Subject: Winder cabinet for six watches

Hello,

We supply watch shops. Their customers own several automatic watches, which stop when they aren't worn. We want a table-top winder cabinet that keeps six of them running and on show behind glass, out of the dust. We expect to sell 2,000 a year.

The watches differ, so each place needs its own setting: up to 2,000 turns a day, in either direction or both. The owner sets this at the cabinet, sees what he has set, and can light the watches. A watch should turn at 4 to 10 turns a minute and come to rest upright. He must be able to take out one watch without disturbing the rest.

A watch weighs up to 300 g with its bracelet, and its case is up to 45 mm across. Closed bracelets measure 150 to 210 mm round the inside.

Closed, the cabinet must fit a shelf space 450 mm wide, 240 mm deep and 370 mm high. Empty, it should weigh no more than 7.5 kg. It must not tip when a watch is pulled out with the front open and the other places empty. Many will stand in bedrooms, so we ask for 25 dB(A) or less at one metre. The rooms are dry and heated.

Power comes from our 12 V DC, 1.5 A wall adapter, whose plug is 5.5 x 2.1 mm with a positive centre. Nothing in the cabinet may run above 12 V. Outside it should have the polished gloss of good furniture.

The maker is a furniture and small-appliance firm. It has saws, presses, CNC routers, lathes, mills, sheet-metal work, upholstery and a spray shop, with outside suppliers for castings, mouldings, plating, glass, springs, electronics and standard parts.

Kind regards

---

**1. What a watch does to its place**

I design for 350 g, to leave some margin over 300 g. That is 3.4 N. If the watch sits 10 mm off the axis, it takes 34 N·mm to turn. Hands are rougher: I allow 100 N to push a holder home, 50 N to pinch an ear, and a cup twisted while it runs. For stability, the worst case is a pull on a top holder with the door open at 90 degrees and no watches in.

**2. Two rows of three above a sloping console**

Each place is 93 mm across its trim ring. Pitches of 107 mm across and 100 mm up leave 14 and 7 mm between rings.

- One row of six would span 5 x 107 + 93 = 628 mm, against 450 mm of shelf.
- Three rows of two would add 100 mm of height and make 421 mm, against 370 mm.

Two rows of three give 397 x 321 mm, with the hinges. The display and keys lie below the watches on a console sloped at 20 degrees, so they can be read from above.

From front to back there are 15.6 mm of door and gap, 58 mm to the panel that carries the heads, 120.4 mm of cup, gearbox and motor, 4.6 mm of room and a 12 mm back: 210.6 mm.

**3. A motor for each watch, with a belt first**

One motor for all six couldn't give each watch its own turns and direction, so each place has a small reversible DC motor of 2,000 rpm. The train is 25/7 x 48/12 x 48/12 x 64/12 = 305:1, which gives 6.6 rpm. The watch then asks 34/305 = 0.11 N·mm of the motor, before friction.

An all-gear train would put teeth on the motor's shaft, where they run fastest and make most noise. It would also have nothing to give way when a cup is held. A round rubber belt does both jobs. I estimate that it slips at 0.85 N·m on the cup. The last gear then carries 850/19.2 = 44 N. Over a 6 mm face, at module 0.6 and a form factor of 0.3, that is 41 MPa; acetal takes about 65.

The nylon pinion on the belt pulley runs dry on acetal. The two slower meshes are greased.

**4. A cup that hangs on its shaft**

The watch sits about 92 mm in front of the first bush, and the two bushes are 27 mm apart. The first one carries 3.4 x (92 + 27)/27 = 15 N from the watch. An 8 mm steel shaft in sintered bronze bushes takes this easily, at 15/(8 x 8) = 0.23 MPa where such bushes bear about 10; the plastic round them is what sags. So the gearbox sits on ribs that run out almost to the fixed cup's wall, and the turning cup's floor thickens toward its hub. The turning cup has 1.5 mm of room all round.

A magnet in the cup passes a Hall switch once a turn. The controller counts turns by it and parks the watch upright.

**5. A holder that is squeezed into the bracelet**

A closed bracelet has to go over something smaller than itself and then sit taut. The holder has a foam cushion in front and a sprung slider behind. The spring, at 0.29 N/mm, pushes with 5 N at rest and 9.4 N after the 15 mm stroke. This spans bracelets of about 165 to 192 mm.

The full 60 mm range would need a stroke of some 33 mm, but the slider's guides are 31 mm long and it would leave them. One holder can't do it, and two sizes would span only 2 x 27 = 54 mm. A smaller and a larger holder must join this one, at the cost of more moulds. Only 1 mm is left behind the bracelet in the cup, so the larger one has to hold the watch up to 18/2 = 9 mm further forward, and the test for sag must include it.

Two barbs of 0.9 mm catch in slots of the turning cup. I estimate that they let go at 11 N, or 8 to 16 N with the spread of friction and moulding.

**6. An open door that mustn't tip the cabinet**

The door hangs on two butt hinges at the right and swings 195 degrees, clear of every holder. Two pairs of magnets hold it shut with about 8 N.

Open at 90 degrees, it pulls the balance forward. With the front feet under the shell, I estimate that the cabinet would tip at 13.8 N, below the 16 N of the stiffest holder. So two steel plates carry these feet out under the closed door, 23 mm further forward. Against a pull 228 mm up, that adds 71 x 23/228 = 7 N and makes 20.8 N.

The back panel serves as ballast. At 12 mm it weighs about 1.05 kg, 197 mm behind the front feet, and is worth 10.3 x 197/228 = 9 N. A 6 mm back would lose half of that and leave 16.3 N, hardly more than the stiffest holder takes.

**7. A gloss shell round works that slide in**

Solid wood moves with the seasons and shows through gloss, so the shell is MDF. Its boards and the liners are 12 mm; with 15 mm boards and carbon-look bands the cabinet would weigh 8.3 kg, 0.8 kg too much. The corners are rebated mitres, so the boards locate each other for gluing and the outer faces show only a mitre line. The hinge screws run 3 mm from the side's inner face, where the glued liner backs them.

All six heads, the main board and the console are built on one 9 mm panel on the bench. The panel slides in from behind and is screwed to liners, so the polished shell stays empty until late.

**8. Settings and light on 5 V**

Five touch keys, a display and a 300 mm ceiling strip serve the owner. A converter makes 5 V from the adapter's 12 V. Everything together draws about 4 W, or 0.33 A.

**Making**

- Shell, door, back and panels: MDF, sawn and routed. This asks for round inside corners and stock thicknesses. What shows is lacquered or covered with cloth.
- Cloths and screw pads: die-cut, with flat outlines.
- Cups, holders, sliders, bezels and gearbox halves: injection-moulded. With 12,000 heads a year, tools are justified. They need draft and even walls near 2 mm.
- Trim rings: moulded ABS, chromed, with round edges.
- Gears and pulleys: moulded acetal and nylon, with thin webs; side cores form the belt grooves.
- Cushions: moulded foam. Key lens and diffuser: laser-cut acrylic.
- Output shaft: turned steel with milled flats. Spring: coiled.
- Foot plates and shelf clips: 2 mm steel sheet, cut and drilled; the clips are bent.
- Bought: motors, belts, bushes, pins, display, light strip, glass, hinges, magnets, feet, socket, switch and screws. The two circuit boards are made to our layout.

**Assembly**

1. Glue the bottom, sides and top; lacquer and polish the empty shell.
2. Screw on the foot plates, stick on the feet and glue in the covered liners, with the light in the top one.
3. Build the gearboxes: bushes, pins, motor, pulleys, belt, cluster gears, shaft, output gear, lid.
4. On the covered panel, glue the fixed cups, rings and Hall switches. Add the main board, gearboxes and turning cups, then the console.
5. Slide these works in from behind and drive six screws into the liners.
6. Fit the switch and socket to the back and screw it on.
7. Push in the holders; glaze and hang the door.

**Check against the brief**

- Own turns and direction for each watch: met. 2,000 turns take 5.1 hours a day.
- 4 to 10 turns a minute: met, 6.6 at the motor's rated speed.
- Resting upright: one pulse a turn allows it; to be tested.
- One watch out at a time, setting shown, light: met. Each watch has its own holder, with 107 - 2 x 35 = 37 mm for the fingers between neighbouring ears; the display and the ceiling strip do the rest.
- 300 g watch: to be tested. I estimate 0.4 mm of sag at the cup's rim when new and 0.8 mm after a year at 350 g. Moulding scatter can leave only 1.0 mm of the gap.
- 45 mm case: met, with 62 mm between the ears.
- Bracelets of 150 to 210 mm: missed. The range is about 165 to 192 mm, and those under about 172 mm must be clasped on the holder.
- Shelf space: met by the cabinet, 397 x 211 x 321 mm. That leaves 29 mm behind it for the adapter's plug and lead, which must be tried.
- 7.5 kg: not shown yet. Against 8.3 kg with 15 mm boards and bands, the shell saves 0.60 kg, the liners and console 0.10, the smaller back and door 0.07 and the missing bands 0.33, while the foot plates add 0.05: 8.3 - 0.60 - 0.10 - 0.07 - 0.33 + 0.05 = 7.25 kg. Leads, glue and lacquer come on top, with only 0.25 kg left for them and for scatter in the MDF. They must be added up, and a whole cabinet weighed, before release. Halving the back instead would save only 0.53 kg and cost stability.
- No tipping when a watch is pulled out: to be tested. I estimate 13.8 + 7 = 20.8 N with the forward feet, against 16 N for the stiffest holder.
- 25 dB(A): to be tested.
- Dust: to be tested. There is no gasket, only a 0.6 mm gap behind the door, and the back has a slot for the shelf clip.
- 12 V adapter: met, 0.33 A of 1.5 A. The socket suits its 5.5 x 2.1 mm plug with the positive centre, and nothing runs above 12 V, as the converter only steps down.
- Polished gloss: met by the lacquered shell, back and door.

A weak spot I can't accept: on the end of the open door, 387 mm ahead of the front feet, a downward push of 20.8 x 228/387 = 12 N tips a cabinet that stands loose. So a steel clip for the shelf comes in each box. It is a 30 mm strip bent to a C, and its lower leg is screwed down where the cabinet will stand. The cabinet is then slid back until the upper leg has gone through a slot in the back and lies over the bottom board. An arm's weight of 40 N on the end of the door pulls on the clip with (40 - 12) x 387/191 = 57 N. This must be tested before release, also with the cabinet pulled forward, since only the grip of its feet keeps it on the clip. For a cabinet used without the clip the risk stays open. The buyer must be asked whether it may be sold only for fixing down; if not, it needs a door that doesn't reach out in front, such as a lift-off one.

Weak spots still to be mended:
- The door has no stay, and forcing it past 195 degrees marks the side. It needs a stay that stops it sooner.
- The motors have no suppression capacitors. These must be added at the terminals, and radio emission must be measured. Brush life must be tested too: 2,000 turns a day make 5.1 x 365 = 1,860 hours a year, which is long for a small brushed motor. Its supplier must confirm the hours, or a brushless motor must replace it.
- The plugs for power and light are alike, and 12 V in the light's socket would ruin the board. The power lead must get a plug and socket with three pins.

The model that follows has the slot for the shelf clip, but not yet the clip itself or the two further holders, and all three hold up its release. So do the door's stay, the motors' capacitors and the three-pin plug and socket, which it lacks too. The clip has to be drawn and tested. The holders' sizes have to be worked out, with strokes that keep the sliders in their guides.

design.py (build123d, millimetres) builds the pieces and their assembly, and ends with product, the parts list, where each made piece names the folder of its shop programs. Part 1 of 2:

FILE: design.py
"""Six-place watch winder cabinet."""
from math import acos, cos, degrees, pi, radians, sin, tan

from build123d import *

# Shell
WIDTH, DEPTH, HEIGHT = 394, 195, 316
FOOT_H, FOOT_X, FOOT_Y = 5, 178, 15
FOOT_PLATE, PLATE_Y, PLATE_R, FRONT_FOOT_Y = (24, 60, 2), 14.5, 3, -8  # the plates carry the front feet out under the door
PLATE_SCREWS, PLATE_PILOT_DEPTH = (14, 36), 9
BOARD_T, LIP, EASE = 12, 4, 1.5  # corners are rebated mitres with a lip
TOP_Z, MID_Z = FOOT_H + HEIGHT, FOOT_H + HEIGHT / 2
INNER_W, INNER_H, FLOOR_Z = WIDTH - 2 * BOARD_T, HEIGHT - 2 * BOARD_T, FOOT_H + BOARD_T
GLUE_PLAY = 0.3
PILOT_D, PILOT_DEPTH, SCREW_CLEAR, SCREW_HEAD = 1.8, 16, 2.8, 5  # for 2.5 mm wood screws

# Back panel, whose weight offsets the open door, with its socket and switch
BACK_T, BACK_W, BACK_H = 12, WIDTH - 2 * LIP - 2 * GLUE_PLAY, HEIGHT - 2 * LIP - 2 * GLUE_PLAY
BACK_SCREW_IN, BACK_SCREW_X, BACK_SCREW_Z = (LIP + BOARD_T) / 2, 110, 75
BACK_SCREWS = [(a * x, b * y) for a in (-1, 1) for b in (-1, 1)
               for x, y in ((BACK_SCREW_X, HEIGHT / 2 - BACK_SCREW_IN), (WIDTH / 2 - BACK_SCREW_IN, BACK_SCREW_Z))]
INLET_AT, INLET, INLET_DEPTH, INLET_R = (-130, 115), (56, 24), BACK_T - 3, 4
JACK_AT, JACK_D = (INLET_AT[0] - 15, INLET_AT[1]), 8.4  # 5.5 x 2.1 barrel socket, M8 x 1; its 12 V 1.5 A wall adapter is left out
JACK_WASHER = (24, JACK_D, 1)  # keeps the socket's nut out of the MDF
ROCKER_AT, ROCKER_CUT, RELIEF_D = (INLET_AT[0] + 11, INLET_AT[1]), (19.4, 13.1), 3  # for a 19 x 13 snap-in rocker
CLIP_SLOT, CLIP_AT = (36, 5), (70, MID_Z - FLOOR_Z - 2.5)  # the shelf clip's upper leg goes in here, over the bottom panel

# Door
DOOR_W, DOOR_H, DOOR_T, DOOR_R = 391, 298, 15, 2
DOOR_GAP = 0.6  # keeps the hinge side from binding and the magnets from striking
WINDOW = (337, 246)
WINDOW_R = 2  # the cutter's radius in the corners
REBATE_W, PANE_T, PANE_ROOM, BEAD_T = 7, 3, 1, 6  # behind the frame
REBATE_DEPTH = PANE_T + BEAD_T
LONG_BEAD, SHORT_BEAD = WINDOW[0] + 2 * (REBATE_W - WINDOW_R), WINDOW[1] - 2 * GLUE_PLAY
HINGE_Z, HINGE_L, KNUCKLE_D, HINGE_PIN_D = 75, 50, 3.5, 2  # two butt hinges on the right
LEAF_W, LEAF_T, LEAF_R, LEAF_HOLE_X, LEAF_HOLES = 15, 1.5, 4, 10, (-17, 0, 17)
HINGE_X, HINGE_Y = WIDTH / 2 + 1, -KNUCKLE_D / 2
HINGE_SCREW_X, HINGE_SCREWS = HINGE_X - LEAF_HOLE_X, [s * HINGE_Z + u for s in (-1, 1) for u in LEAF_HOLES]
RECESS, RECESS_DEPTH = (2 * (LEAF_W + GLUE_PLAY), HINGE_L + 2 * GLUE_PLAY), KNUCKLE_D - DOOR_GAP
DOOR_PILOT_DEPTH = 9
DOOR_SWING = 195.5  # until its edge meets the side
MAGNET_Z, MAGNET_D, MAGNET_HOLE, MAGNET_T = 80, 5, 5.1, 3  # two flush pairs, about 4 N each across the gap
BUMPER_Z, BUMPER_D, BUMPER_HOLE, BUMPER_T = 95, 6, 6.5, 1.5  # the door shuts on these
MAGNET_X, BUMPER_SEAT = 7 - WIDTH / 2, BUMPER_T - DOOR_GAP

# Rotor panel and liners; the panel goes in from behind with heads, board and console on it, and is screwed to the liners
CLOTH_T, CLOTH_R, CLOTH_HOLE_D, ROOM_PLAY = 0.5, 0.5, 4, 0.5  # faux suede, and the play between covered pieces
PANEL_Y = 58
PANEL_T, FACE_Y = 9, PANEL_Y - CLOTH_T
PANEL_W, PANEL_H = INNER_W - 2 * ROOM_PLAY, INNER_H - 2 * ROOM_PLAY
PITCH_X, PITCH_Z, LOW_ROW_Z = 107, 100, 128
CUPS = [(i * PITCH_X, LOW_ROW_Z + j * PITCH_Z) for j in (1, 0) for i in (-1, 0, 1)]
WATCHES = (2, 5, 6)  # the cups that hold a watch
LINER_T, LINER_W = 12, 56
ROOM_W, LINER_H, CEILING_Z = INNER_W - 2 * (LINER_T + CLOTH_T + ROOM_PLAY), INNER_H - 2 * GLUE_PLAY, FLOOR_Z + INNER_H - LINER_T
LINER_SCREWS = (-75, 75)  # along each liner's back edge
STRIP, STRIP_Y, STRIP_GROOVE, STRIP_SLOT = (300, 8, 2), 35, (10, 4), 330  # ceiling light
LEAD_HOLE_D, LEAD_HOLES = 12, [(-100, 40), (100, 40)]
LAMP_HOLE_D, LAMP_HOLE, LAMP_WAY_DEPTH = 8, (159, CEILING_Z + 4), 9  # they pass the light's JST PH plug, 5.8 x 4.5

# Console: x across, y up its slope, z out of its face
SLOPE, CONSOLE_Y, CONSOLE_Z, CONSOLE_T = 20, 3, 48.5, 6
CONSOLE_L = (FACE_Y - CONSOLE_Y) / cos(radians(SLOPE))
RAIL_T, BLOCK_T, BLOCKS_X, BLOCK_SCREW_Z = 9, 15, (-161, -17, 161), 20  # the outer blocks are screwed to the rotor panel
RAIL_H = CONSOLE_Z - CONSOLE_T / cos(radians(SLOPE)) - FLOOR_Z
BLOCK_H, BLOCK_W = RAIL_H + RAIL_T * tan(radians(SLOPE)), FACE_Y - CONSOLE_Y - RAIL_T
PANEL_SCREWS = ([(x, FLOOR_Z + BLOCK_SCREW_Z) for x in BLOCKS_X[::2]] + [(x, CEILING_Z + LINER_T / 2) for x in LINER_SCREWS]
                + [(s * (INNER_W - LINER_T) / 2, MID_Z + z) for s in (-1, 1) for z in LINER_SCREWS])
BEZEL_Y, BEZEL_W, BEZEL_T, BEZEL_R = 28, 36, 3, 3.5
BEZEL_LIP, BEZEL_BEVEL = 1, 2
DISPLAY_X, DISPLAY_L, DISPLAY_WINDOW = -75, 106, (59, 22)
KEYS_X, KEYS_L, KEYS_WINDOW = 60, 136, (90, 20)
DISPLAY_GLASS, DISPLAY_SCREW, LENS, KEYS_SCREW = (64, 26), 41, (96, 24), 56
DISPLAY_T, LENS_T, DIFFUSER_T, LENS_R, LENS_ROOM, KEY_LAMP_D = 5, 3, 2, 2, 1, 5
BEZEL_BOSS_D, BEZEL_BOSS_H, BEZEL_BOSS_HOLE = 5, CONSOLE_T + CLOTH_T - 0.2, 6  # short, so that the screws clamp the console
KEYS, KEY_D, KEY_LINE, ENGRAVED = [17.5 * i for i in range(-2, 3)], 14, 0.6, 0.3

# Circuit boards
PCB_T, PCB_R = 1.6, 2
MAIN_PCB, MAIN_Z, MAIN_HOLE_D, SPACER_H = (150, 46), 49, 3.2, 5
MAIN_HOLES = [(a * 70, b * 16) for a in (-1, 1) for b in (-1, 1)]
PLUG_PITCH = 2  # JST PH
HEAD_PLUGS = [(x + u, -17) for u in (-7.5, 7.5) for x in (-45, 0, 45)]
POWER_PLUG, DISPLAY_PLUG, KEYS_PLUG, LAMP_PLUG = (-56, 17), (-38, 17), (38, 17), (56, 17)
TOUCH_PCB, DISPLAY_PCB, SMALL_HOLE_D, TOUCH_PLUG, DISPLAY_SOCKET_X = (124, 30), (92, 30), 2.4, (-44, 9), -25

# Ties that take the pull off the leads
TIE_BASE, TIE_BORE, TIE_W, TIE_T, LEAD_D = (12.5, 12.5, 3), 5.2, 2.5, 1, 1.2
TIE_EYE = TIE_BASE[2] + TIE_BORE / 2
GEARBOX_TIE, BACK_TIE, LAMP_TIES_Z = (25, 13), (INLET_AT[0] + 45, INLET_AT[1]), (265, 90)

# Winding head: z runs into the cabinet from the rotor panel's face, y down
WALL, DRAFT, CLOSE_DRAFT, PIN_DRAFT = 2, 1, 0.75, 0.6
PLAY, WIDE_PLAY = 0.2, 0.3  # between small mouldings, and round large ones
BOSS_D, BOSS_HOLE, CLEAR_HOLE, RIB_T = 6, 2.3, 3.2, 1.2  # for 2.9 mm tapping screws
RING_R, RING_W = 46.5, 5
OUTER_R, FLANGE_R, FLANGE_T = RING_R - RING_W, 44.5, 1.5  # the outer cup's flange lies under the ring
GATE_X = FLANGE_R - 0.8  # a flat on the flange keeps the gate's stub clear of cloth and ring
CUP_R, CUP_FACE, CUP_BORE_R, SLOT_R, SLOT_W = 38, -2, 31.4, 34.5, 43
MOUTH_BEVEL = 1.2
CUP_FLOOR, HEAD_WELL, SOCKET_DEPTH, HUB_D, HUB_FOOT, SCREW_PAD = 50, (8.6, 3), 12, 13, (56, 1.5), (42, 2)
OUTER_FLOOR, MOUNT_H = CUP_FLOOR + WALL + 3, 15
MOUNTS, OUTER_RIBS = [(-33, -3), (33, -3)], [(-8, -35), (8, -35), (-10, 32), (10, 32)]  # the gearbox is drawn down on ribs that run out to the wall
SHAFT_END = CUP_FLOOR + HEAD_WELL[1] + WALL
GEARBOX_Z = OUTER_FLOOR + WALL + MOUNT_H + WALL
INDEX = Rot(0, 0, -45) * Pos(17, 0)  # a magnet in the turning cup faces a Hall switch here when the watch is upright
INDEX_T, HALL = 2, (8, 6, 3)
CUP_HOLE_R, CUP_KEY, NOTCH_D = OUTER_R + GLUE_PLAY, (2.4, 6), SCREW_CLEAR  # a key in a notch of the panel sets the outer cup upright
NOTCHES = [(x, z - CUP_HOLE_R) for x, z in CUPS]

# Holder
CHEEK_R, CHEEK_W, CHEEK_FRONT = 31.1, 48, -10
EAR_T, EAR_W, EAR_BAR, EAR_SHOULDER, EAR_TIP = 4, 34, 4, -14, -25
CUSHION_R, CUSHION_W, CUSHION_FRONT, CUSHION_ROUND, OVAL, OVAL_H = 28.8, 50, -14, (4, 7), (52, 34), 3
DECK, CHEEK_END, LEAD_IN, KEY_RIB_Y = -6, 22, 0.9, 25.5
NOSE_Z, NOSE_ANGLE = 12, 35  # from here the holder narrows, to find the cup and to pass through a bracelet
SKIRT_W, SKIRT_END, GUIDE_END, FLAP_W, FLAP_END = 40, 20, 27, 32, 14
STROKE, SLIDER, SLIDER_R, SLIDER_RIB, WELL_D = 15, (34, 35.4, 33), 8, 2.5, 9
KEY_RIB_X, DECK_BACK = (SLOT_W - WALL) / 2 - PLAY, DECK + WALL
SLIDER_Z = DECK_BACK + STROKE
SPRING_D, SPRING_WIRE, SPRING_COILS, SPRING_FREE = 15.5, 1, 11, 63  # 5 to 10 N over the stroke
SPRING_L = STROKE + SLIDER[2] - WALL

# Detent: the barb on a tongue in each cheek drops into a slot of the turning cup, and lets go at a pull of about 11 N
TONGUE_W, TONGUE_ROOT, SLIT, CATCH_Z, CATCH_W = 10, 3, 1.5, 16, 13
BARB, BARB_ANGLE, BARB_LAND, PRELOAD = 0.9, 40, 0.8, 0.1  # the ramp presses on the slot's end and keeps the ears on the cup
CATCH_R = CUP_BORE_R - (CATCH_Z - CUP_FACE) * tan(radians(CLOSE_DRAFT))

# Gearbox: 25/7 x 48/12 x 48/12 x 64/12 = 305:1, for 6.6 rpm at the cup; z runs back from the joint of lid and case
PINION, WHEEL, OUTPUT = 12, 48, 64  # teeth; the mesh next to the belt runs dry, nylon on acetal, the two slow ones are greased
MODULE, SHIFT, BACKLASH, PRESSURE = 0.6, 0.35, 0.12, 20
FACE, LEVEL, RIM, GEAR_BORE, ROOT_ROUND = 4, 5, 1.8, 2.15, 0.2
OUTPUT_FACE, OVERHANG, FLANGE_ROOM, PINION_L = 6, 1.5, 17, 10.8  # the last mesh is wider, and overhangs the bush's flange
SMALL_PULLEY, LARGE_PULLEY, BELT_D, BELT_SPAN, PULLEY_RIM = 7, 25, 1.2, 24, 0.8  # the belt slips when a cup is held or twisted
PIN_A = (0, MODULE * (PINION + OUTPUT) / 2)
PIN_B = (MODULE * (PINION + WHEEL) / 2, PIN_A[1])
MOTOR_AT = (-BELT_SPAN, PIN_A[1])
CASE_CORNERS, CASE_R, CASE_H, LUG_W, LUG_T = [(0, 0), (16, 19), (-16, 19)], 23, 25, 9, 3
LUGS, LUG_BOSS_H = [(0, -27), (0, 46)], 8
PEGS, PEG_D, PEG_HOLE, PEG_LEAD = [(-42, 19), (42, 19)], 3, 3.05, 0.5  # they line up the lid's bush with the case's
PEG_SLOT = (4, 3.1)  # the first peg stands in a slot, which takes up the scatter of their distance
CASE_FLOOR, PULLEY_Z = CASE_H - WALL, 21.5
BELT_Z = PULLEY_Z - FACE / 2
PIN_D, PIN_L, PIN_Z, PIN_SEAT, PIN_ROOM, PIN_BOSS_D = 2, 30, -3, 2.05, 0.5, 4.5  # the pins are shut in between drilled seats
LID_SEAT, CASE_SEAT = PIN_Z - PIN_ROOM, PIN_Z + PIN_L + PIN_ROOM
LID_BOSSES = [(pin, PULLEY_Z - levels * LEVEL - PINION_L - PLAY) for pin, levels in ((PIN_A, 2), (PIN_B, 1))]
CASE_BOSSES = [(PIN_A, PULLEY_Z + PLAY), (PIN_B, PULLEY_Z - LEVEL + PLAY)]
BUSH_BORE, BUSH_D, BUSH_L, BUSH_FLANGE = 8, 12, 8, (16, 2)  # ISO 2795 flanged bush
BUSH_SEAT = BUSH_D - 0.05  # reamed; the shaft's shoulders keep the flanges down
COLLAR_D, COLLAR_H = BUSH_D + 2 * WALL, BUSH_L - BUSH_FLANGE[1] - WALL
JOURNAL_D, SEAT_D, CUP_FLAT, GEAR_FLAT, SHAFT_CHAMFER, KEY_PLAY, END_PLAY = 7.96, 10, 2.8, 4.2, 0.3, 0.1, 0.5
SHAFT_FRONT, SHAFT_BACK = SHAFT_END - GEARBOX_Z, CASE_H + COLLAR_H
SEAT_FROM, SEAT_TO, CUP_FLAT_L = BUSH_FLANGE[1] + END_PLAY / 2, CASE_FLOOR - BUSH_FLANGE[1] - END_PLAY / 2, SOCKET_DEPTH + 0.5
TAP_D, TAP_DRILL, TAP_DEPTH, DRILL_DEPTH, WASHER = 3, 2.5, 7.5, 10, (7, 3.2, 0.5)
MOTOR_D, MOTOR_L, MOTOR_BOSS, MOTOR_SHAFT, MOTOR_SCREW, MOTOR_TAG = 24.4, 18.4, (6.4, 1.7), (2, 8), 8.5, 9  # 310 size can
MOTOR_SCREWS = [(MOTOR_AT[0], MOTOR_AT[1] + s * MOTOR_SCREW) for s in (-1, 1)]
PULLEY_BORE = 1.95  # the knurl on the motor's shaft, 2.15 over its crests, bites into it; the shaft is drawn plain

UP = (Align.CENTER, Align.CENTER, Align.MIN)
DOWN = (Align.CENTER, Align.CENTER, Align.MAX)


def lean(height, angle=DRAFT):
    return height * tan(radians(angle))


def turned(*points):
    """A solid of revolution about z from its (radius, z) corners."""
    with BuildPart() as part:
        with BuildSketch(Plane.XZ):
            Polygon(*points, align=None)
        revolve(axis=Axis.Z)
    return part.part


def strip(section, length):
    """A sawn strip along x from its (y, z) corners."""
    with BuildPart() as part:
        with BuildSketch(Plane.YZ):
            Polygon(*section, align=None)
        extrude(amount=length / 2, both=True)
    return part.part


# Cabinet. Shell panels lie on their outer faces, with their length along x.

def shell_panel(length, shoulder, screw_x):
    with BuildPart() as panel:
        with Locations((0, DEPTH / 2)):
            Box(length, DEPTH, BOARD_T, align=UP)
        fillet(panel.edges().group_by(Axis.Z)[0], EASE)
        with BuildSketch(Plane.XZ):  # rebated mitres
            end = length / 2
            Polygon((end, 0), (end, BOARD_T), (end - shoulder, BOARD_T), (end - shoulder, LIP), (end - LIP, LIP), align=None)
            mirror(about=Plane.YZ)
        extrude(amount=DEPTH, both=True, mode=Mode.SUBTRACT)
        with Locations((0, DEPTH - BACK_T / 2, LIP)):  # rebate for the back
            Box(length, BACK_T, BOARD_T, align=UP, mode=Mode.SUBTRACT)
        with Locations(*[Location((s * screw_x, DEPTH - BACK_T, BACK_SCREW_IN), (-90, 0, 0)) for s in (-1, 1)]):
            Hole(PILOT_D / 2, PILOT_DEPTH)
    return panel.part


def make_top_panel():
    return shell_panel(WIDTH, BOARD_T, BACK_SCREW_X)


def make_bottom_panel():
    with BuildPart() as panel:
        add(make_top_panel())
        with Locations(*[(s * FOOT_X, y) for s in (-1, 1) for y in PLATE_SCREWS]):
            Cylinder(PILOT_D / 2, PLATE_PILOT_DEPTH, align=UP, mode=Mode.SUBTRACT)
    return panel.part


def make_catch_side():
    with BuildPart() as side:
        add(shell_panel(HEIGHT, LIP, BACK_SCREW_Z))
        with Locations(*[Location((s * MAGNET_Z, 0, WIDTH / 2 + MAGNET_X), (90, 0, 0)) for s in (-1, 1)]):
            Hole(MAGNET_HOLE / 2, MAGNET_T)
    return side.part


def make_hinge_side():
    with BuildPart() as side:
        add(shell_panel(HEIGHT, LIP, BACK_SCREW_Z))
        with Locations(*[Location((x, 0, WIDTH / 2 - HINGE_SCREW_X), (90, 0, 0)) for x in HINGE_SCREWS]):
            Hole(PILOT_D / 2, PILOT_DEPTH)
    return side.part


def make_foot_plate():
    """y is the cabinet's; the side that lies on the shell is z = 0."""
    with BuildPart() as plate:
        with BuildSketch():
            with Locations((0, PLATE_Y)):
                RectangleRounded(*FOOT_PLATE[:2], PLATE_R)
        extrude(amount=-FOOT_PLATE[2])
        with Locations(*[Location((0, y, -FOOT_PLATE[2]), (180, 0, 0)) for y in PLATE_SCREWS]):
            CounterSinkHole(SCREW_CLEAR / 2, SCREW_HEAD / 2, counter_sink_angle=90)
    return plate.part


def make_rotor_panel():
    """x and y are the cabinet's x and z; the face that shows is z = 0."""
    with BuildPart() as panel:
        with BuildSketch():
            with Locations((0, MID_Z)):
                Rectangle(PANEL_W, PANEL_H)
        extrude(amount=-PANEL_T)
        with Locations(*CUPS):
            Hole(CUP_HOLE_R)
        with Locations(*NOTCHES):
            Hole(NOTCH_D / 2)
        with Locations(*LEAD_HOLES):
            Hole(LEAD_HOLE_D / 2)
        with Locations(LAMP_HOLE):
            Hole(LAMP_HOLE_D / 2)
        with Locations(*[(x, MAIN_Z + y) for x, y in MAIN_HOLES]):
            Hole(BOSS_HOLE / 2)
        with Locations(*[Location((x, y, -PANEL_T), (180, 0, 0)) for x, y in PANEL_SCREWS]):
            CounterSinkHole(SCREW_CLEAR / 2, SCREW_HEAD / 2, counter_sink_angle=90)
    return panel.part


PANEL_CLOTH_HOLES = [(2 * (FLANGE_R + PLAY), CUPS), (LEAD_HOLE_D, LEAD_HOLES), (LAMP_HOLE_D, [LAMP_HOLE]), (CLOTH_HOLE_D, PANEL_SCREWS)]


def make_panel_cloth():
    """Liners, console and trim rings cover its edges."""
    with BuildPart() as cloth:
        with Locations((0, MID_Z)):
            Box(PANEL_W, PANEL_H, CLOTH_T, align=UP)
        for d, places in PANEL_CLOTH_HOLES:
            with Locations(*places):
                Hole(d / 2)
    return cloth.part


def make_back_panel():
    """The outer face is z = 0, y points down."""
    with BuildPart() as panel:
        Box(BACK_W, BACK_H, BACK_T, align=DOWN)
        with Locations(*BACK_SCREWS):
            CounterSinkHole(SCREW_CLEAR / 2, SCREW_HEAD / 2, counter_sink_angle=90)
        with BuildSketch():
            with Locations(INLET_AT):
                RectangleRounded(*INLET, INLET_R)
        extrude(amount=-INLET_DEPTH, mode=Mode.SUBTRACT)
        with BuildSketch():
            with Locations(JACK_AT):
                Circle(JACK_D / 2)
            with Locations(CLIP_AT):
                SlotOverall(*CLIP_SLOT)
            with Locations(ROCKER_AT):
                Rectangle(*ROCKER_CUT)
                with GridLocations(ROCKER_CUT[0] - RELIEF_D / 2, ROCKER_CUT[1] - RELIEF_D / 2, 2, 2):
                    Circle(RELIEF_D / 2)
        extrude(amount=-BACK_T, mode=Mode.SUBTRACT)
    return panel.part

def make_door():
    """The back is z = 0."""
    with BuildPart() as door:
        with BuildSketch():
            RectangleRounded(DOOR_W, DOOR_H, DOOR_R)
            RectangleRounded(*WINDOW, WINDOW_R, mode=Mode.SUBTRACT)
        extrude(amount=DOOR_T)
        fillet(door.edges().group_by(Axis.Z)[-1], EASE)
        with BuildSketch():
            RectangleRounded(WINDOW[0] + 2 * REBATE_W, WINDOW[1] + 2 * REBATE_W, WINDOW_R)
        extrude(amount=REBATE_DEPTH, mode=Mode.SUBTRACT)
        with BuildSketch():
            with Locations((HINGE_X, -HINGE_Z), (HINGE_X, HINGE_Z)):
                RectangleRounded(*RECESS, LEAF_R)
        extrude(amount=RECESS_DEPTH, mode=Mode.SUBTRACT)
        with Locations(*[(HINGE_SCREW_X, y, RECESS_DEPTH) for y in HINGE_SCREWS]):
            Cylinder(PILOT_D / 2, DOOR_PILOT_DEPTH, align=UP, mode=Mode.SUBTRACT)
        with Locations((MAGNET_X, -MAGNET_Z), (MAGNET_X, MAGNET_Z)):
            Cylinder(MAGNET_HOLE / 2, MAGNET_T, align=UP, mode=Mode.SUBTRACT)
        with Locations((MAGNET_X, -BUMPER_Z), (MAGNET_X, BUMPER_Z)):
            Cylinder(BUMPER_HOLE / 2, BUMPER_SEAT, align=UP, mode=Mode.SUBTRACT)
    return door.part


def lath(length, width, thickness):
    with BuildPart() as part:
        Box(length, width, thickness, align=UP)
    return part.part


def make_long_bead():
    return lath(LONG_BEAD, REBATE_W, BEAD_T)


def make_short_bead():
    return lath(SHORT_BEAD, REBATE_W, BEAD_T)


def make_side_liner():
    with BuildPart() as liner:
        Box(LINER_H, LINER_W, LINER_T, align=UP)
        with Locations(*[Location((x, LINER_W / 2, LINER_T / 2), (-90, 0, 0)) for x in LINER_SCREWS]):
            Hole(PILOT_D / 2, PILOT_DEPTH)
    return liner.part

def make_top_liner():
    """The face that shows is z = 0, the back edge y = 0."""
    with BuildPart() as liner:
        with Locations((0, LINER_W / 2)):
            Box(ROOM_W, LINER_W, LINER_T, align=DOWN)
        with Locations((0, STRIP_Y)):
            Box(ROOM_W, *STRIP_GROOVE, align=DOWN, mode=Mode.SUBTRACT)
        with Locations((LAMP_HOLE[0], STRIP_Y / 2)):  # way for the light's leads
            Box(LAMP_HOLE_D, STRIP_Y, LAMP_WAY_DEPTH, align=DOWN, mode=Mode.SUBTRACT)
        with Locations((LAMP_HOLE[0], STRIP_Y)):
            Hole(LAMP_HOLE_D / 2, LAMP_WAY_DEPTH)
        with Locations(*[Location((x, 0, -LINER_T / 2), (90, 0, 0)) for x in LINER_SCREWS]):
            Hole(PILOT_D / 2, PILOT_DEPTH)
    return liner.part


SIDE_FOLD, TOP_FOLD = (LINER_H, LINER_W, LINER_T, 90), (ROOM_W, LINER_W, LINER_T, 90)
CONSOLE_FOLD = (ROOM_W, CONSOLE_L, CONSOLE_Z - FLOOR_Z - ROOM_PLAY, 90 - SLOPE)


def folded_cloth(length, face, flap, angle):
    """It lies on z = 0, and its flap is wrapped down round the board's front edge at y = 0."""
    hem, out = Vector(-flap, 0).rotate(Axis.Z, angle), Vector(0, CLOTH_T).rotate(Axis.Z, angle)
    ridge = (-lean(CLOTH_T, angle / 2), CLOTH_T)
    with BuildPart() as cloth:
        with BuildSketch(Plane.YZ) as section:
            Polygon((0, 0), (face, 0), (face, CLOTH_T), ridge, hem + out, hem, align=None)
            for corner, radius in ((ridge, CLOTH_R + CLOTH_T), ((0, 0), CLOTH_R)):
                fillet(section.vertices().sort_by_distance(corner)[0], radius)
        extrude(amount=length / 2, both=True)
    return cloth.part


def make_side_cloth():
    return folded_cloth(*SIDE_FOLD)


def make_top_cloth():
    with BuildPart() as cloth:
        add(folded_cloth(*TOP_FOLD))
        with BuildSketch():
            with Locations((0, LINER_W - STRIP_Y)):
                SlotOverall(STRIP_SLOT, STRIP_GROOVE[0])
        extrude(amount=CLOTH_T, mode=Mode.SUBTRACT)
    return cloth.part


CONSOLE_SECTION = [(0, 0), (-lean(CONSOLE_T, SLOPE), -CONSOLE_T), (CONSOLE_L - lean(CONSOLE_T, SLOPE), -CONSOLE_T), (CONSOLE_L, 0)]
RAIL_SECTION = [(0, 0), (RAIL_T, 0), (RAIL_T, BLOCK_H), (0, RAIL_H)]
BLOCK_SECTION = [(0, 0), (BLOCK_W, 0), (BLOCK_W, BLOCK_H + lean(BLOCK_W, SLOPE)), (0, BLOCK_H)]
CONSOLE_CUTS = [(DISPLAY_X, DISPLAY_GLASS, DISPLAY_SCREW), (KEYS_X, LENS, KEYS_SCREW)]


def console_openings():
    with BuildSketch() as openings:
        for x, (length, width), screw in CONSOLE_CUTS:
            with Locations((x, BEZEL_Y)):
                RectangleRounded(length + 2 * LENS_ROOM, width + 2 * LENS_ROOM, LENS_R + LENS_ROOM)
                with GridLocations(2 * screw, 0, 2, 1):
                    Circle(BEZEL_BOSS_HOLE / 2)
    return openings.sketch


def make_console():
    with BuildPart() as console:
        add(strip(CONSOLE_SECTION, ROOM_W))
        extrude(console_openings(), -CONSOLE_T, mode=Mode.SUBTRACT)
    return console.part


def make_console_cloth():
    with BuildPart() as cloth:
        add(folded_cloth(*CONSOLE_FOLD))
        extrude(console_openings(), CLOTH_T, mode=Mode.SUBTRACT)
    return cloth.part


def make_console_rail():
    return strip(RAIL_SECTION, ROOM_W)


def make_console_block():
    with BuildPart() as block:
        add(strip(BLOCK_SECTION, BLOCK_T))
        with Locations(Location((0, BLOCK_W, BLOCK_SCREW_Z), (-90, 0, 0))):
            Hole(PILOT_D / 2, PILOT_DEPTH)
    return block.part


def bezel(length, window, glass, screw):
    with BuildPart() as part:
        with BuildSketch():
            RectangleRounded(length, BEZEL_W, BEZEL_R)
        extrude(amount=BEZEL_T, taper=3 * DRAFT)
        fillet(part.edges().group_by(Axis.Z)[-1], EASE)
        with BuildSketch():
            RectangleRounded(*glass, LENS_R)
            Rectangle(*window, mode=Mode.SUBTRACT)
        extrude(amount=-BEZEL_LIP)
        with BuildSketch():
            Rectangle(*window)
        with BuildSketch(Plane.XY.offset(BEZEL_T)):
            Rectangle(window[0] + 2 * BEZEL_BEVEL, window[1] + 2 * BEZEL_BEVEL)
        loft(ruled=True, mode=Mode.SUBTRACT)
        with GridLocations(2 * screw, 0, 2, 1):
            Cone(BEZEL_BOSS_D / 2 - lean(BEZEL_BOSS_H), BEZEL_BOSS_D / 2, BEZEL_BOSS_H, align=DOWN)
            Cylinder(PILOT_D / 2, BEZEL_BOSS_H, align=DOWN, mode=Mode.SUBTRACT)
    return part.part


def make_display_bezel():
    return bezel(DISPLAY_L, DISPLAY_WINDOW, DISPLAY_GLASS, DISPLAY_SCREW)


def make_key_bezel():
    return bezel(KEYS_L, KEYS_WINDOW, LENS, KEYS_SCREW)


def make_key_lens():
    with BuildPart() as lens:
        with BuildSketch():
            RectangleRounded(*LENS, LENS_R)
        extrude(amount=LENS_T)
        with BuildSketch(Plane.XY.offset(LENS_T)):  # the rings by which the five keys are found
            with Locations(*[(x, 0) for x in KEYS]):
                Circle((KEY_D + KEY_LINE) / 2)
                Circle((KEY_D - KEY_LINE) / 2, mode=Mode.SUBTRACT)
        extrude(amount=-ENGRAVED, mode=Mode.SUBTRACT)
    return lens.part


def make_key_diffuser():
    with BuildPart() as diffuser:
        with BuildSketch():
            RectangleRounded(*LENS, LENS_R)
            with Locations(*[(x, 0) for x in KEYS]):  # a lamp sits in each hole and lights its key
                Circle(KEY_LAMP_D / 2, mode=Mode.SUBTRACT)
        extrude(amount=DIFFUSER_T)
    return diffuser.part


def make_touch_board():
    with BuildPart() as board:
        with BuildSketch():
            RectangleRounded(*TOUCH_PCB, PCB_R)
            with GridLocations(2 * KEYS_SCREW, 0, 2, 1):
                Circle(SMALL_HOLE_D / 2, mode=Mode.SUBTRACT)
        extrude(amount=PCB_T)
    return board.part


def make_main_board():
    with BuildPart() as board:
        with BuildSketch():
            RectangleRounded(*MAIN_PCB, PCB_R)
            with Locations(*MAIN_HOLES):
                Circle(MAIN_HOLE_D / 2, mode=Mode.SUBTRACT)
        extrude(amount=PCB_T)
    return board.part


# Winding head

def make_trim_ring():
    with BuildPart() as ring:
        with BuildSketch(Plane.XZ):
            with BuildLine():
                seat = FLANGE_R + WIDE_PLAY
                Polyline((OUTER_R, -FLANGE_T), (seat, -FLANGE_T), (seat, -CLOTH_T), (RING_R, -CLOTH_T), (RING_R, -FLANGE_T))
                ThreePointArc((RING_R, -FLANGE_T), (RING_R - RING_W / 2, -FLANGE_T - RING_W / 2), (OUTER_R, -FLANGE_T))
            make_face()
        revolve(axis=Axis.Z)
    return ring.part


def make_outer_cup():
    back, bore, collar = OUTER_FLOOR + WALL, OUTER_R - WALL, COLLAR_D / 2 + PLAY
    with BuildPart() as cup:
        add(turned((bore, -FLANGE_T), (FLANGE_R, -FLANGE_T), (FLANGE_R, 0), (OUTER_R, 0), (OUTER_R - lean(back), back),
                   (0, back), (0, OUTER_FLOOR), (bore - lean(OUTER_FLOOR), OUTER_FLOOR)))
        fillet(cup.edges().filter_by_position(Axis.Z, back, back), 1.5 * WALL)
        fillet(cup.edges().filter_by_position(Axis.Z, OUTER_FLOOR, OUTER_FLOOR), WALL / 2)
        split(bisect_by=Plane.YZ.offset(GATE_X), keep=Keep.BOTTOM)
        with BuildSketch(Plane.XY.offset(back)):
            Circle(collar + WALL)
            with Locations(*MOUNTS):
                Circle(BOSS_D / 2 + lean(MOUNT_H))
        extrude(amount=MOUNT_H, taper=DRAFT)
        for x, y in MOUNTS + OUTER_RIBS:
            with BuildSketch(Plane.XY.offset(back)):
                SlotCenterPoint((x / 2, y / 2), (x, y), RIB_T + 2 * lean(MOUNT_H, CLOSE_DRAFT))
            extrude(amount=MOUNT_H, taper=CLOSE_DRAFT)
        with BuildSketch():  # key
            SlotCenterPoint((0, OUTER_R), (0, CUP_HOLE_R), CUP_KEY[0])
        extrude(amount=CUP_KEY[1], taper=DRAFT)
        with BuildSketch(Plane.XY.offset(back)):  # nest for the Hall switch
            with Locations(INDEX):
                Rectangle(HALL[0] + PLAY + 2 * RIB_T, HALL[1] + PLAY + 2 * RIB_T)
                Rectangle(HALL[0] + PLAY, HALL[1] + PLAY, mode=Mode.SUBTRACT)
        extrude(amount=HALL[2] / 2)
        with Locations((0, 0, OUTER_FLOOR)):  # takes the gearbox's collar
            Cone(collar + lean(WALL + MOUNT_H), collar, WALL + MOUNT_H, align=UP, mode=Mode.SUBTRACT)
        with Locations(*[(x, y, back) for x, y in MOUNTS]):
            Cone(BOSS_HOLE / 2 - lean(MOUNT_H, PIN_DRAFT) / 2, BOSS_HOLE / 2 + lean(MOUNT_H, PIN_DRAFT) / 2, MOUNT_H, align=UP, mode=Mode.SUBTRACT)
    return cup.part


def cup_outlines(grow):
    """The room in the turning cup: slots for the bracelet, their round ends, and a bore for the holder."""
    with BuildSketch(Plane.XY.offset(CUP_FACE)) as slots:
        Rectangle(SLOT_W + 2 * grow, 3 * CUP_R)
    with BuildSketch(Plane.XY.offset(CUP_FACE)) as slot_ends:
        Circle(SLOT_R + grow)
    with BuildSketch(Plane.XY.offset(CUP_FACE)) as bore:
        Circle(CUP_BORE_R + grow)
    return (slots.sketch, Mode.ADD), (slot_ends.sketch, Mode.INTERSECT), (bore.sketch, Mode.ADD)


def cup_form(grow):
    with BuildPart() as form:
        for outline, mode in cup_outlines(grow):
            with BuildPart(mode=mode) as prism:
                extrude(outline, CUP_FLOOR - CUP_FACE + grow, taper=CLOSE_DRAFT)
                fillet(prism.edges().group_by(Axis.Z)[-1], WALL / 4 + grow / 2)
    return form.part


def catch_slots():
    """They run out through the cup's floor; the holder's barbs catch behind their front ends."""
    with BuildPart() as slots:
        with BuildSketch(Plane.XY.offset(CUP_FLOOR + WALL)):
            with GridLocations(2 * (CUP_BORE_R - WALL) + CATCH_W, 0, 2, 1):
                Rectangle(CATCH_W, CATCH_W)
        extrude(amount=CATCH_Z - CUP_FLOOR - WALL, taper=DRAFT)
    return slots.part


def make_turning_cup():
    hub_h = SHAFT_END + SOCKET_DEPTH - CUP_FLOOR
    with BuildPart() as cup:
        with Locations((0, 0, CUP_FACE)):
            Cylinder(CUP_R, WALL, align=UP)
        fillet(cup.edges().group_by(Axis.Z)[0], 1)
        add(cup_form(WALL))
        add(cup_form(0), mode=Mode.SUBTRACT)
        with BuildPart(mode=Mode.SUBTRACT):  # lead-in
            for outline, mode in cup_outlines(MOUTH_BEVEL):
                extrude(outline, WALL, taper=45, mode=mode)
        add(catch_slots(), mode=Mode.SUBTRACT)
        with Locations((0, 0, CUP_FLOOR + WALL)):  # the floor thickens toward the hub
            Cone(HUB_FOOT[0] / 2, HUB_D / 2 - 1, HUB_FOOT[1], align=UP)
        with Locations(INDEX * Pos(0, 0, CUP_FLOOR)):  # the magnet is shut in under the screw pad
            Cylinder(MAGNET_HOLE / 2 + RIB_T, INDEX_T + 0.75 * WALL, align=UP)
            Cylinder(MAGNET_HOLE / 2, INDEX_T, align=UP, mode=Mode.SUBTRACT)
        with Locations((0, 0, CUP_FLOOR)):
            Cone(HUB_D / 2, HUB_D / 2 - lean(hub_h), hub_h, align=UP)
            Cylinder(HEAD_WELL[0] / 2, HEAD_WELL[1], align=UP, mode=Mode.SUBTRACT)
            Cylinder(CLEAR_HOLE / 2, hub_h, align=UP, mode=Mode.SUBTRACT)
        with BuildSketch(Plane.XY.offset(SHAFT_END)):
            Circle((JOURNAL_D + KEY_PLAY) / 2)
            split(bisect_by=Plane.XZ.offset(-CUP_FLAT - KEY_PLAY / 2))
        extrude(amount=SOCKET_DEPTH, mode=Mode.SUBTRACT)
    return cup.part


def make_screw_pad():
    with BuildPart() as pad:
        Cylinder(SCREW_PAD[0] / 2, SCREW_PAD[1], align=UP)
    return pad.part


def ear_ring():
    """The ring from which both ears are cut, drafted both ways from the cheeks' front edge."""
    outer, ahead = CHEEK_R + EAR_T, lean(CHEEK_FRONT - EAR_TIP, CLOSE_DRAFT)
    return turned((CHEEK_R, CHEEK_FRONT), (CHEEK_R + ahead, EAR_TIP), (outer - ahead, EAR_TIP), (outer, CHEEK_FRONT),
                  (outer - lean(CUP_FACE - CHEEK_FRONT), CUP_FACE), (CHEEK_R - lean(CUP_FACE - CHEEK_FRONT, CLOSE_DRAFT), CUP_FACE))


def ear_arch(inset):
    """The ears' outline from the side, or with an inset their window."""
    half, shoulder = EAR_W / 2 - inset, EAR_SHOULDER + inset / 2
    foot = half + lean(CUP_FACE - CHEEK_FRONT) * (1 if inset else -1)
    top = half - lean(CHEEK_FRONT - shoulder)
    with BuildPart() as arch:
        with BuildSketch(Plane.YZ):
            with BuildLine():
                Polyline((top, shoulder), (half, CHEEK_FRONT), (foot, CUP_FACE), (-foot, CUP_FACE), (-half, CHEEK_FRONT), (-top, shoulder))
                ThreePointArc((-top, shoulder), (0, EAR_TIP + inset + PLAY), (top, shoulder))
            make_face()
        extrude(amount=CUP_R, both=True)
    return arch.part


def make_holder():
    front, length, bore = Plane.XY.offset(CHEEK_FRONT), CHEEK_END - CHEEK_FRONT, CUSHION_R + PLAY / 2
    end_r, end_bore = CHEEK_R - lean(length, CLOSE_DRAFT), bore + lean(CHEEK_END - DECK, CLOSE_DRAFT)
    with BuildPart() as ears:
        add(ear_ring())
        add(ear_arch(0), mode=Mode.INTERSECT)
        add(ear_arch(EAR_BAR), mode=Mode.SUBTRACT)
    with BuildPart() as box:  # deck, skirts and slotted end walls, in which the slider runs
        with BuildSketch(Plane.XY.offset(DECK)):
            Rectangle(2 * CUP_R, SKIRT_W)
        extrude(amount=SKIRT_END - DECK, taper=CLOSE_DRAFT)
        pocket, spread = SLIDER[1] / 2 + PLAY, lean(SKIRT_END - DECK_BACK, CLOSE_DRAFT)
        add(strip([(-pocket, DECK_BACK), (pocket, DECK_BACK), (pocket + spread, SKIRT_END), (-pocket - spread, SKIRT_END)], 2 * CUP_R),
            mode=Mode.SUBTRACT)
        with BuildSketch(Plane.XY.offset(DECK_BACK)):
            with GridLocations(SLIDER[0] + 2 * PLAY + WALL, pocket + WALL + 2 * PLAY, 2, 2):
                Rectangle(WALL, pocket)
        extrude(amount=GUIDE_END - DECK_BACK, taper=PIN_DRAFT)
        Cylinder(CHEEK_R - WALL / 2, 2 * length, mode=Mode.INTERSECT)
    with BuildPart() as barbs:
        foot, crest = end_r - LEAD_IN, CATCH_R + BARB
        foot_z, crest_z = [CATCH_Z + (r - CATCH_R - PRELOAD) / tan(radians(BARB_ANGLE)) for r in (foot, crest)]
        add(turned((foot, foot_z), (crest, crest_z), (crest, crest_z + BARB_LAND), (foot, CHEEK_END)))
        Box(2 * CUP_R, TONGUE_W + SLIT, 2 * length, mode=Mode.INTERSECT)
    with BuildPart() as holder:
        with BuildSketch(front):  # cheeks
            Circle(CHEEK_R)
            Rectangle(2 * CUP_R, CHEEK_W, mode=Mode.INTERSECT)
        extrude(amount=length, taper=CLOSE_DRAFT)
        with BuildSketch(front):  # ribs that key it in the cup's slots
            with GridLocations(2 * KEY_RIB_X, 0, 2, 1):
                Rectangle(WALL, 2 * KEY_RIB_Y)
        extrude(amount=SKIRT_END - CHEEK_FRONT, taper=CLOSE_DRAFT)
        add(turned((0, CHEEK_FRONT), (bore + lean(DECK - CHEEK_FRONT), CHEEK_FRONT), (bore, DECK), (end_bore, CHEEK_END), (0, CHEEK_END)),
            mode=Mode.SUBTRACT)
        add(turned((end_r - LEAD_IN, CHEEK_END), (end_r + LEAD_IN, CHEEK_END), (end_r + LEAD_IN, CHEEK_END - 5 * LEAD_IN)), mode=Mode.SUBTRACT)
        add(barbs.part)
        with BuildSketch(Plane.XY.offset(TONGUE_ROOT)):  # slits that free the tongues
            with GridLocations(2 * CHEEK_R, TONGUE_W + SLIT, 2, 2):
                Rectangle(4 * WALL, SLIT)
        extrude(amount=length, taper=-PIN_DRAFT, mode=Mode.SUBTRACT)
        add(box.part)
        for s in (-1, 1):  # nose
            split(bisect_by=Plane((0, s * KEY_RIB_Y, NOSE_Z), z_dir=(0, -s, -lean(1, NOSE_ANGLE))))
        add(ears.part)
        with Locations((0, 0, DECK_BACK)):  # post for the stop screw, seat for the spring
            post = STROKE + WALL
            Cone(BOSS_D / 2, BOSS_D / 2 - lean(post, CLOSE_DRAFT), post, align=UP)
            Cone(BOSS_HOLE / 2 - lean(post, PIN_DRAFT) / 2, BOSS_HOLE / 2 + lean(post, PIN_DRAFT) / 2, post, align=UP, mode=Mode.SUBTRACT)
        with BuildSketch(Plane.XY.offset(DECK_BACK)):
            Circle(SPRING_D / 2 + 2 * PLAY + RIB_T)
            Circle(SPRING_D / 2 + 2 * PLAY, mode=Mode.SUBTRACT)
        extrude(amount=WALL)
    return holder.part


def slider_form(inset):
    with BuildPart() as form:
        with BuildSketch():
            Rectangle(SLIDER[0] - 2 * inset, SLIDER[1] - 2 * inset)
        extrude(amount=SLIDER[2] - inset, taper=PIN_DRAFT)
        fillet(form.edges().group_by(Axis.Z)[-1].filter_by(Axis.X), SLIDER_R - inset)
    return form.part


def make_slider():
    length = SLIDER[2]
    well, spread = WELL_D / 2, lean(length - WALL, CLOSE_DRAFT)
    with BuildPart() as slider:
        add(slider_form(0))
        with BuildSketch():  # ribs that run in the holder's end walls
            Rectangle(SLIDER[0] + 2 * SLIDER_RIB, WALL)
        extrude(amount=length, taper=PIN_DRAFT)
        add(slider_form(WALL), mode=Mode.SUBTRACT)
        Cone(well + RIB_T, well + RIB_T + spread, length, align=UP)  # well for the stop screw's head
        with Locations((0, 0, WALL)):
            Cone(well, well + spread, length - WALL, align=UP, mode=Mode.SUBTRACT)
        Hole(BOSS_D / 2 + PLAY)
    return slider.part

def make_spring():
    with BuildPart() as spring:
        Cylinder(SPRING_D / 2, SPRING_L, align=UP)
        Hole(SPRING_D / 2 - SPRING_WIRE)
    return spring.part


def make_cushion():
    length = FLAP_END - CUSHION_FRONT
    with BuildPart() as cushion:
        with Locations((0, 0, CUSHION_FRONT)):
            Cylinder(CUSHION_R, length, align=UP)
        fillet(cushion.edges().group_by(Axis.Z)[0], CUSHION_ROUND[0])
        with BuildSketch(Plane.YZ) as side:
            with Locations((0, CUSHION_FRONT + length / 2)):
                Rectangle(CUSHION_W, length)
            fillet(side.vertices().group_by(Axis.Y)[0], CUSHION_ROUND[1])
            flap = SKIRT_W / 2 - lean(FLAP_END - DECK, CLOSE_DRAFT)
            Polygon((-SKIRT_W / 2, DECK), (SKIRT_W / 2, DECK), (flap, FLAP_END), (-flap, FLAP_END), align=None, mode=Mode.SUBTRACT)
        extrude(amount=CUP_R, both=True, mode=Mode.INTERSECT)
        with Locations(*[(s * (FLAP_W + CUP_R) / 2, 0, DECK) for s in (-1, 1)]):  # the flaps lie under the bracelet
            Box(CUP_R, CUSHION_W, length, align=UP, mode=Mode.SUBTRACT)
        with BuildSketch(Plane.XY.offset(DECK)):
            Ellipse(OVAL[0] / 2, OVAL[1] / 2)
        extrude(amount=CUSHION_FRONT - OVAL_H - DECK)
        fillet(cushion.edges().group_by(Axis.Z)[0], OVAL_H - PLAY)
    return cushion.part


# Gearbox

def case_outline(radius):
    with BuildSketch() as outline:
        Polygon(*CASE_CORNERS, align=None)
        offset(amount=radius)
    return outline.sketch


def lugs_outline():
    with BuildSketch() as outline:
        SlotCenterPoint((0, (LUGS[0][1] + LUGS[1][1]) / 2), LUGS[0], LUG_W)
        SlotCenterPoint((0, MOUNTS[0][1]), MOUNTS[0], LUG_W)
        SlotCenterPoint((0, PEGS[0][1]), PEGS[0], LUG_W)
    return outline.sketch

def make_gearbox_case():
    boss, pad = PIN_BOSS_D / 2, CASE_SEAT + WALL - CASE_H
    with BuildPart() as case:
        extrude(case_outline(CASE_R), CASE_H, taper=DRAFT)
        fillet(case.edges().group_by(Axis.Z)[-1], WALL)
        extrude(lugs_outline(), LUG_T)
        extrude(case_outline(CASE_R - WALL), CASE_FLOOR, taper=DRAFT, mode=Mode.SUBTRACT)
        fillet(case.faces().filter_by(Axis.Z).sort_by_distance((0, 0, CASE_FLOOR))[0].edges(), WALL / 4)
        for (x, y), top in CASE_BOSSES:
            with Locations((x, y, CASE_H)):
                Cone(boss + lean(pad), boss, pad, align=UP)
            with Locations((x, y, top)):
                Cone(boss, boss + lean(CASE_FLOOR - top), CASE_FLOOR - top, align=UP)
                Cylinder(PIN_SEAT / 2, CASE_SEAT - top, align=UP, mode=Mode.SUBTRACT)
        with Locations((0, 0, CASE_H)):
            Cone(COLLAR_D / 2, COLLAR_D / 2 - lean(COLLAR_H), COLLAR_H, align=UP)
        Hole(BUSH_SEAT / 2)
        with Locations(MOTOR_AT):
            Hole((MOTOR_BOSS[0] + PLAY) / 2)
        with Locations(*MOTOR_SCREWS):
            Hole(SMALL_HOLE_D / 2)
        with Locations(*LUGS, *MOUNTS):
            Hole(CLEAR_HOLE / 2)
        with BuildSketch():
            with Locations(PEGS[0]):
                SlotOverall(*PEG_SLOT)
        extrude(amount=LUG_T, mode=Mode.SUBTRACT)
        with Locations(PEGS[1]):
            Hole(PEG_HOLE / 2)
    return case.part


def make_gearbox_lid():
    boss, pad = PIN_BOSS_D / 2, -LID_SEAT
    with BuildPart() as lid:
        with BuildSketch():
            add(case_outline(CASE_R))
            add(lugs_outline())
        extrude(amount=-WALL)
        with Locations(*PEGS):
            Cylinder(PEG_D / 2, LUG_T, align=UP)
        chamfer(lid.edges().group_by(Axis.Z)[-1], PEG_LEAD)
        for (x, y), top in LID_BOSSES:
            with Locations((x, y)):
                Cone(boss + lean(top), boss, top, align=UP)
            with Locations((x, y, -WALL)):
                Cone(boss, boss + lean(pad), pad, align=DOWN)
            with Locations((x, y, LID_SEAT)):
                Cylinder(PIN_SEAT / 2, top - LID_SEAT, align=UP, mode=Mode.SUBTRACT)
        with Locations((0, 0, -WALL)):
            Cone(COLLAR_D / 2 - lean(COLLAR_H), COLLAR_D / 2, COLLAR_H, align=DOWN)
        Hole(BUSH_SEAT / 2)
        with Locations(*LUGS):
            Cone(BOSS_D / 2, BOSS_D / 2 + lean(LUG_BOSS_H), LUG_BOSS_H, align=DOWN)
            Cone(BOSS_HOLE / 2 - lean(LUG_BOSS_H, PIN_DRAFT), BOSS_HOLE / 2, LUG_BOSS_H, align=DOWN, mode=Mode.SUBTRACT)
        with Locations(*MOUNTS):
            Hole(CLEAR_HOLE / 2)
    return lid.part


def root_r(teeth, shift):
    return MODULE * (teeth / 2 + shift - 1.25)


def gear_outline(teeth, shift, phase):
    """Involute teeth with round roots; phase 0 puts a tooth on the x axis, 0.5 a gap."""
    def involute(angle):
        return tan(angle) - angle

    def point(radius, angle):
        return radius * cos(angle), radius * sin(angle)

    pressure, pitch = radians(PRESSURE), 2 * pi / teeth
    base, root, tip = MODULE * teeth / 2 * cos(pressure), root_r(teeth, shift), MODULE * (teeth / 2 + shift + 1)
    half = (pi / 2 + 2 * shift * tan(pressure) - BACKLASH / 2 / MODULE) / teeth + involute(pressure)
    low = root + ROOT_ROUND
    start = max(base, low)
    flank = [(r, half - involute(acos(base / r))) for r in (start, start + 0.45 * (tip - start), tip)]
    foot, crest = flank[0][1], flank[-1][1]
    with BuildLine() as tooth:
        for s in (-1, 1):
            ThreePointArc(*[point(r, s * a) for r, a in flank])
            if low < base:
                Line(point(low, s * foot), point(base, s * foot))
        RadiusArc(point(tip, crest), point(tip, -crest), tip)
        ThreePointArc(point(low, pitch - foot), point(root, pitch / 2), point(low, foot))
    return Face(Wire([edge.rotate(Axis.Z, degrees(pitch) * (i + phase)) for i in range(teeth) for edge in tooth.edges()]))


def wheel(teeth, face):
    with BuildPart() as part:
        extrude(gear_outline(teeth, -SHIFT, 0.5), face, dir=(0, 0, 1))
        with Locations((0, 0, face)):
            Hole(root_r(teeth, -SHIFT) - RIM, face - WALL)
    return part.part


def sheave(pitch_d):
    bottom, rim, middle = (pitch_d - BELT_D) / 2, pitch_d / 2 + PULLEY_RIM, FACE / 2
    return turned((0, 0), (rim, 0), (rim, middle - 0.9), (bottom, middle - 0.4), (bottom, middle + 0.4), (rim, middle + 0.9), (rim, FACE), (0, FACE))


def with_pinion(disc, length):
    with BuildPart() as part:
        add(disc)
        extrude(gear_outline(PINION, SHIFT, 0), length, dir=(0, 0, 1))
        Hole(GEAR_BORE / 2)
    return part.part


def make_cluster_gear():
    foot = MODULE * (PINION / 2 + 2)
    with BuildPart() as disc:
        add(wheel(WHEEL, FACE))
        with Locations((0, 0, WALL)):  # foot of the pinion
            Cone(foot + 1, foot, 1, align=UP)
    return with_pinion(disc.part, PINION_L)


def make_belt_pulley():
    with BuildPart() as disc:
        add(sheave(LARGE_PULLEY))
        with Locations((0, 0, FACE)):
            Hole((LARGE_PULLEY - BELT_D) / 2 - RIM, FACE - WALL)
    return with_pinion(disc.part, 2 * LEVEL - PLAY)


def make_motor_pulley():
    with BuildPart() as pulley:
        add(sheave(SMALL_PULLEY))
        Hole(PULLEY_BORE / 2)
    return pulley.part


def make_output_gear():
    length, hub = SEAT_TO - SEAT_FROM, SEAT_D / 2 + WALL  # its hub fills the room between the bushes
    with BuildPart() as bore:
        Cone((SEAT_D + KEY_PLAY) / 2, (SEAT_D + KEY_PLAY) / 2 + lean(length, PIN_DRAFT), length, align=UP)
        split(bisect_by=Plane((0, GEAR_FLAT + KEY_PLAY / 2, 0), z_dir=(0, -1, lean(1, PIN_DRAFT))))
    with BuildPart() as gear:
        with Locations((0, 0, -OVERHANG)):
            add(wheel(OUTPUT, OUTPUT_FACE))
            Cylinder(FLANGE_ROOM / 2 + WALL, OVERHANG + WALL, align=UP)
            Cylinder(FLANGE_ROOM / 2, OVERHANG, align=UP, mode=Mode.SUBTRACT)
        Cone(hub + lean(length), hub, length, align=UP)
        add(bore.part, mode=Mode.SUBTRACT)
    return gear.part


def make_output_shaft():
    journal, seat = JOURNAL_D / 2, SEAT_D / 2
    with BuildPart() as shaft:
        add(turned((0, SHAFT_FRONT), (journal, SHAFT_FRONT), (journal, SEAT_FROM), (seat, SEAT_FROM), (seat, SEAT_TO),
                   (journal, SEAT_TO), (journal, SHAFT_BACK), (0, SHAFT_BACK)))
        chamfer(shaft.edges().group_by(Axis.Z)[0] + shaft.edges().group_by(Axis.Z)[-1], SHAFT_CHAMFER)
        for flat, start, length in ((CUP_FLAT, SHAFT_FRONT, CUP_FLAT_L), (GEAR_FLAT, SEAT_FROM, SEAT_TO - SEAT_FROM)):
            with Locations((0, flat + seat, start)):
                Box(SEAT_D, SEAT_D, length, align=UP, mode=Mode.SUBTRACT)
        with Locations((0, 0, SHAFT_FRONT)):
            Cylinder(TAP_D / 2, TAP_DEPTH, align=UP, mode=Mode.SUBTRACT)
            Cylinder(TAP_DRILL / 2, DRILL_DEPTH, align=UP, mode=Mode.SUBTRACT)
    return shaft.part


# Bought parts

def make_motor():
    with BuildPart() as motor:
        Cylinder(MOTOR_D / 2, MOTOR_L, align=UP)
        Cylinder(MOTOR_BOSS[0] / 2, MOTOR_BOSS[1], align=DOWN)
        Hole(MOTOR_SHAFT[0] / 2 + 0.02, MOTOR_L - 2)
        with GridLocations(0, 2 * MOTOR_SCREW, 1, 2):
            Hole(1, 3)
        with Locations((-MOTOR_TAG, 0, MOTOR_L), (MOTOR_TAG, 0, MOTOR_L)):
            Box(0.5, 2, 3, align=UP)
    return motor.part


def make_motor_shaft():
    return turned((0, -MOTOR_SHAFT[1]), (MOTOR_SHAFT[0] / 2, -MOTOR_SHAFT[1]), (MOTOR_SHAFT[0] / 2, MOTOR_L - 2.1), (0, MOTOR_L - 2.1))


def make_belt():
    large, small = LARGE_PULLEY / 2, SMALL_PULLEY / 2
    wrap = acos((large - small) / BELT_SPAN)
    a, b = [(-large * cos(wrap), s * large * sin(wrap)) for s in (1, -1)]
    c, d = [(-BELT_SPAN - small * cos(wrap), s * small * sin(wrap)) for s in (1, -1)]
    with BuildPart() as belt:
        with BuildLine() as run:
            ThreePointArc(a, (large, 0), b)
            Line(b, d)
            ThreePointArc(d, (-BELT_SPAN - small, 0), c)
            Line(c, a)
        with BuildSketch(Plane(run.wire() @ 0, z_dir=run.wire() % 0)):
            Circle(BELT_D / 2)
        sweep(path=run.wire())
    return belt.part


def make_bush():
    bore, flange, end = BUSH_BORE / 2, BUSH_FLANGE[1], BUSH_FLANGE[1] - BUSH_L
    return turned((bore, end), (BUSH_D / 2, end), (BUSH_D / 2, 0), (BUSH_FLANGE[0] / 2, 0), (BUSH_FLANGE[0] / 2, flange), (bore, flange))


def pan_screw(d, length, head_d, head_h, point=0):
    return turned((0, -length), (d / 10 if point else d / 2, -length), (d / 2, point + 0.01 - length), (d / 2, 0), (head_d / 2, 0),
                  (head_d / 2, head_h / 2), (head_d / 3, head_h), (0, head_h))


def tapping_screw(d, length, head=1.9):
    return pan_screw(d, length, head * d, 0.83 * d, 0.8 * d)

def wood_screw(length, d=2.5):
    return turned((0, -length), (0.1, -length), (d / 2, 1.2 * d - length), (d / 2, -d / 2), (d, 0), (0, 0))
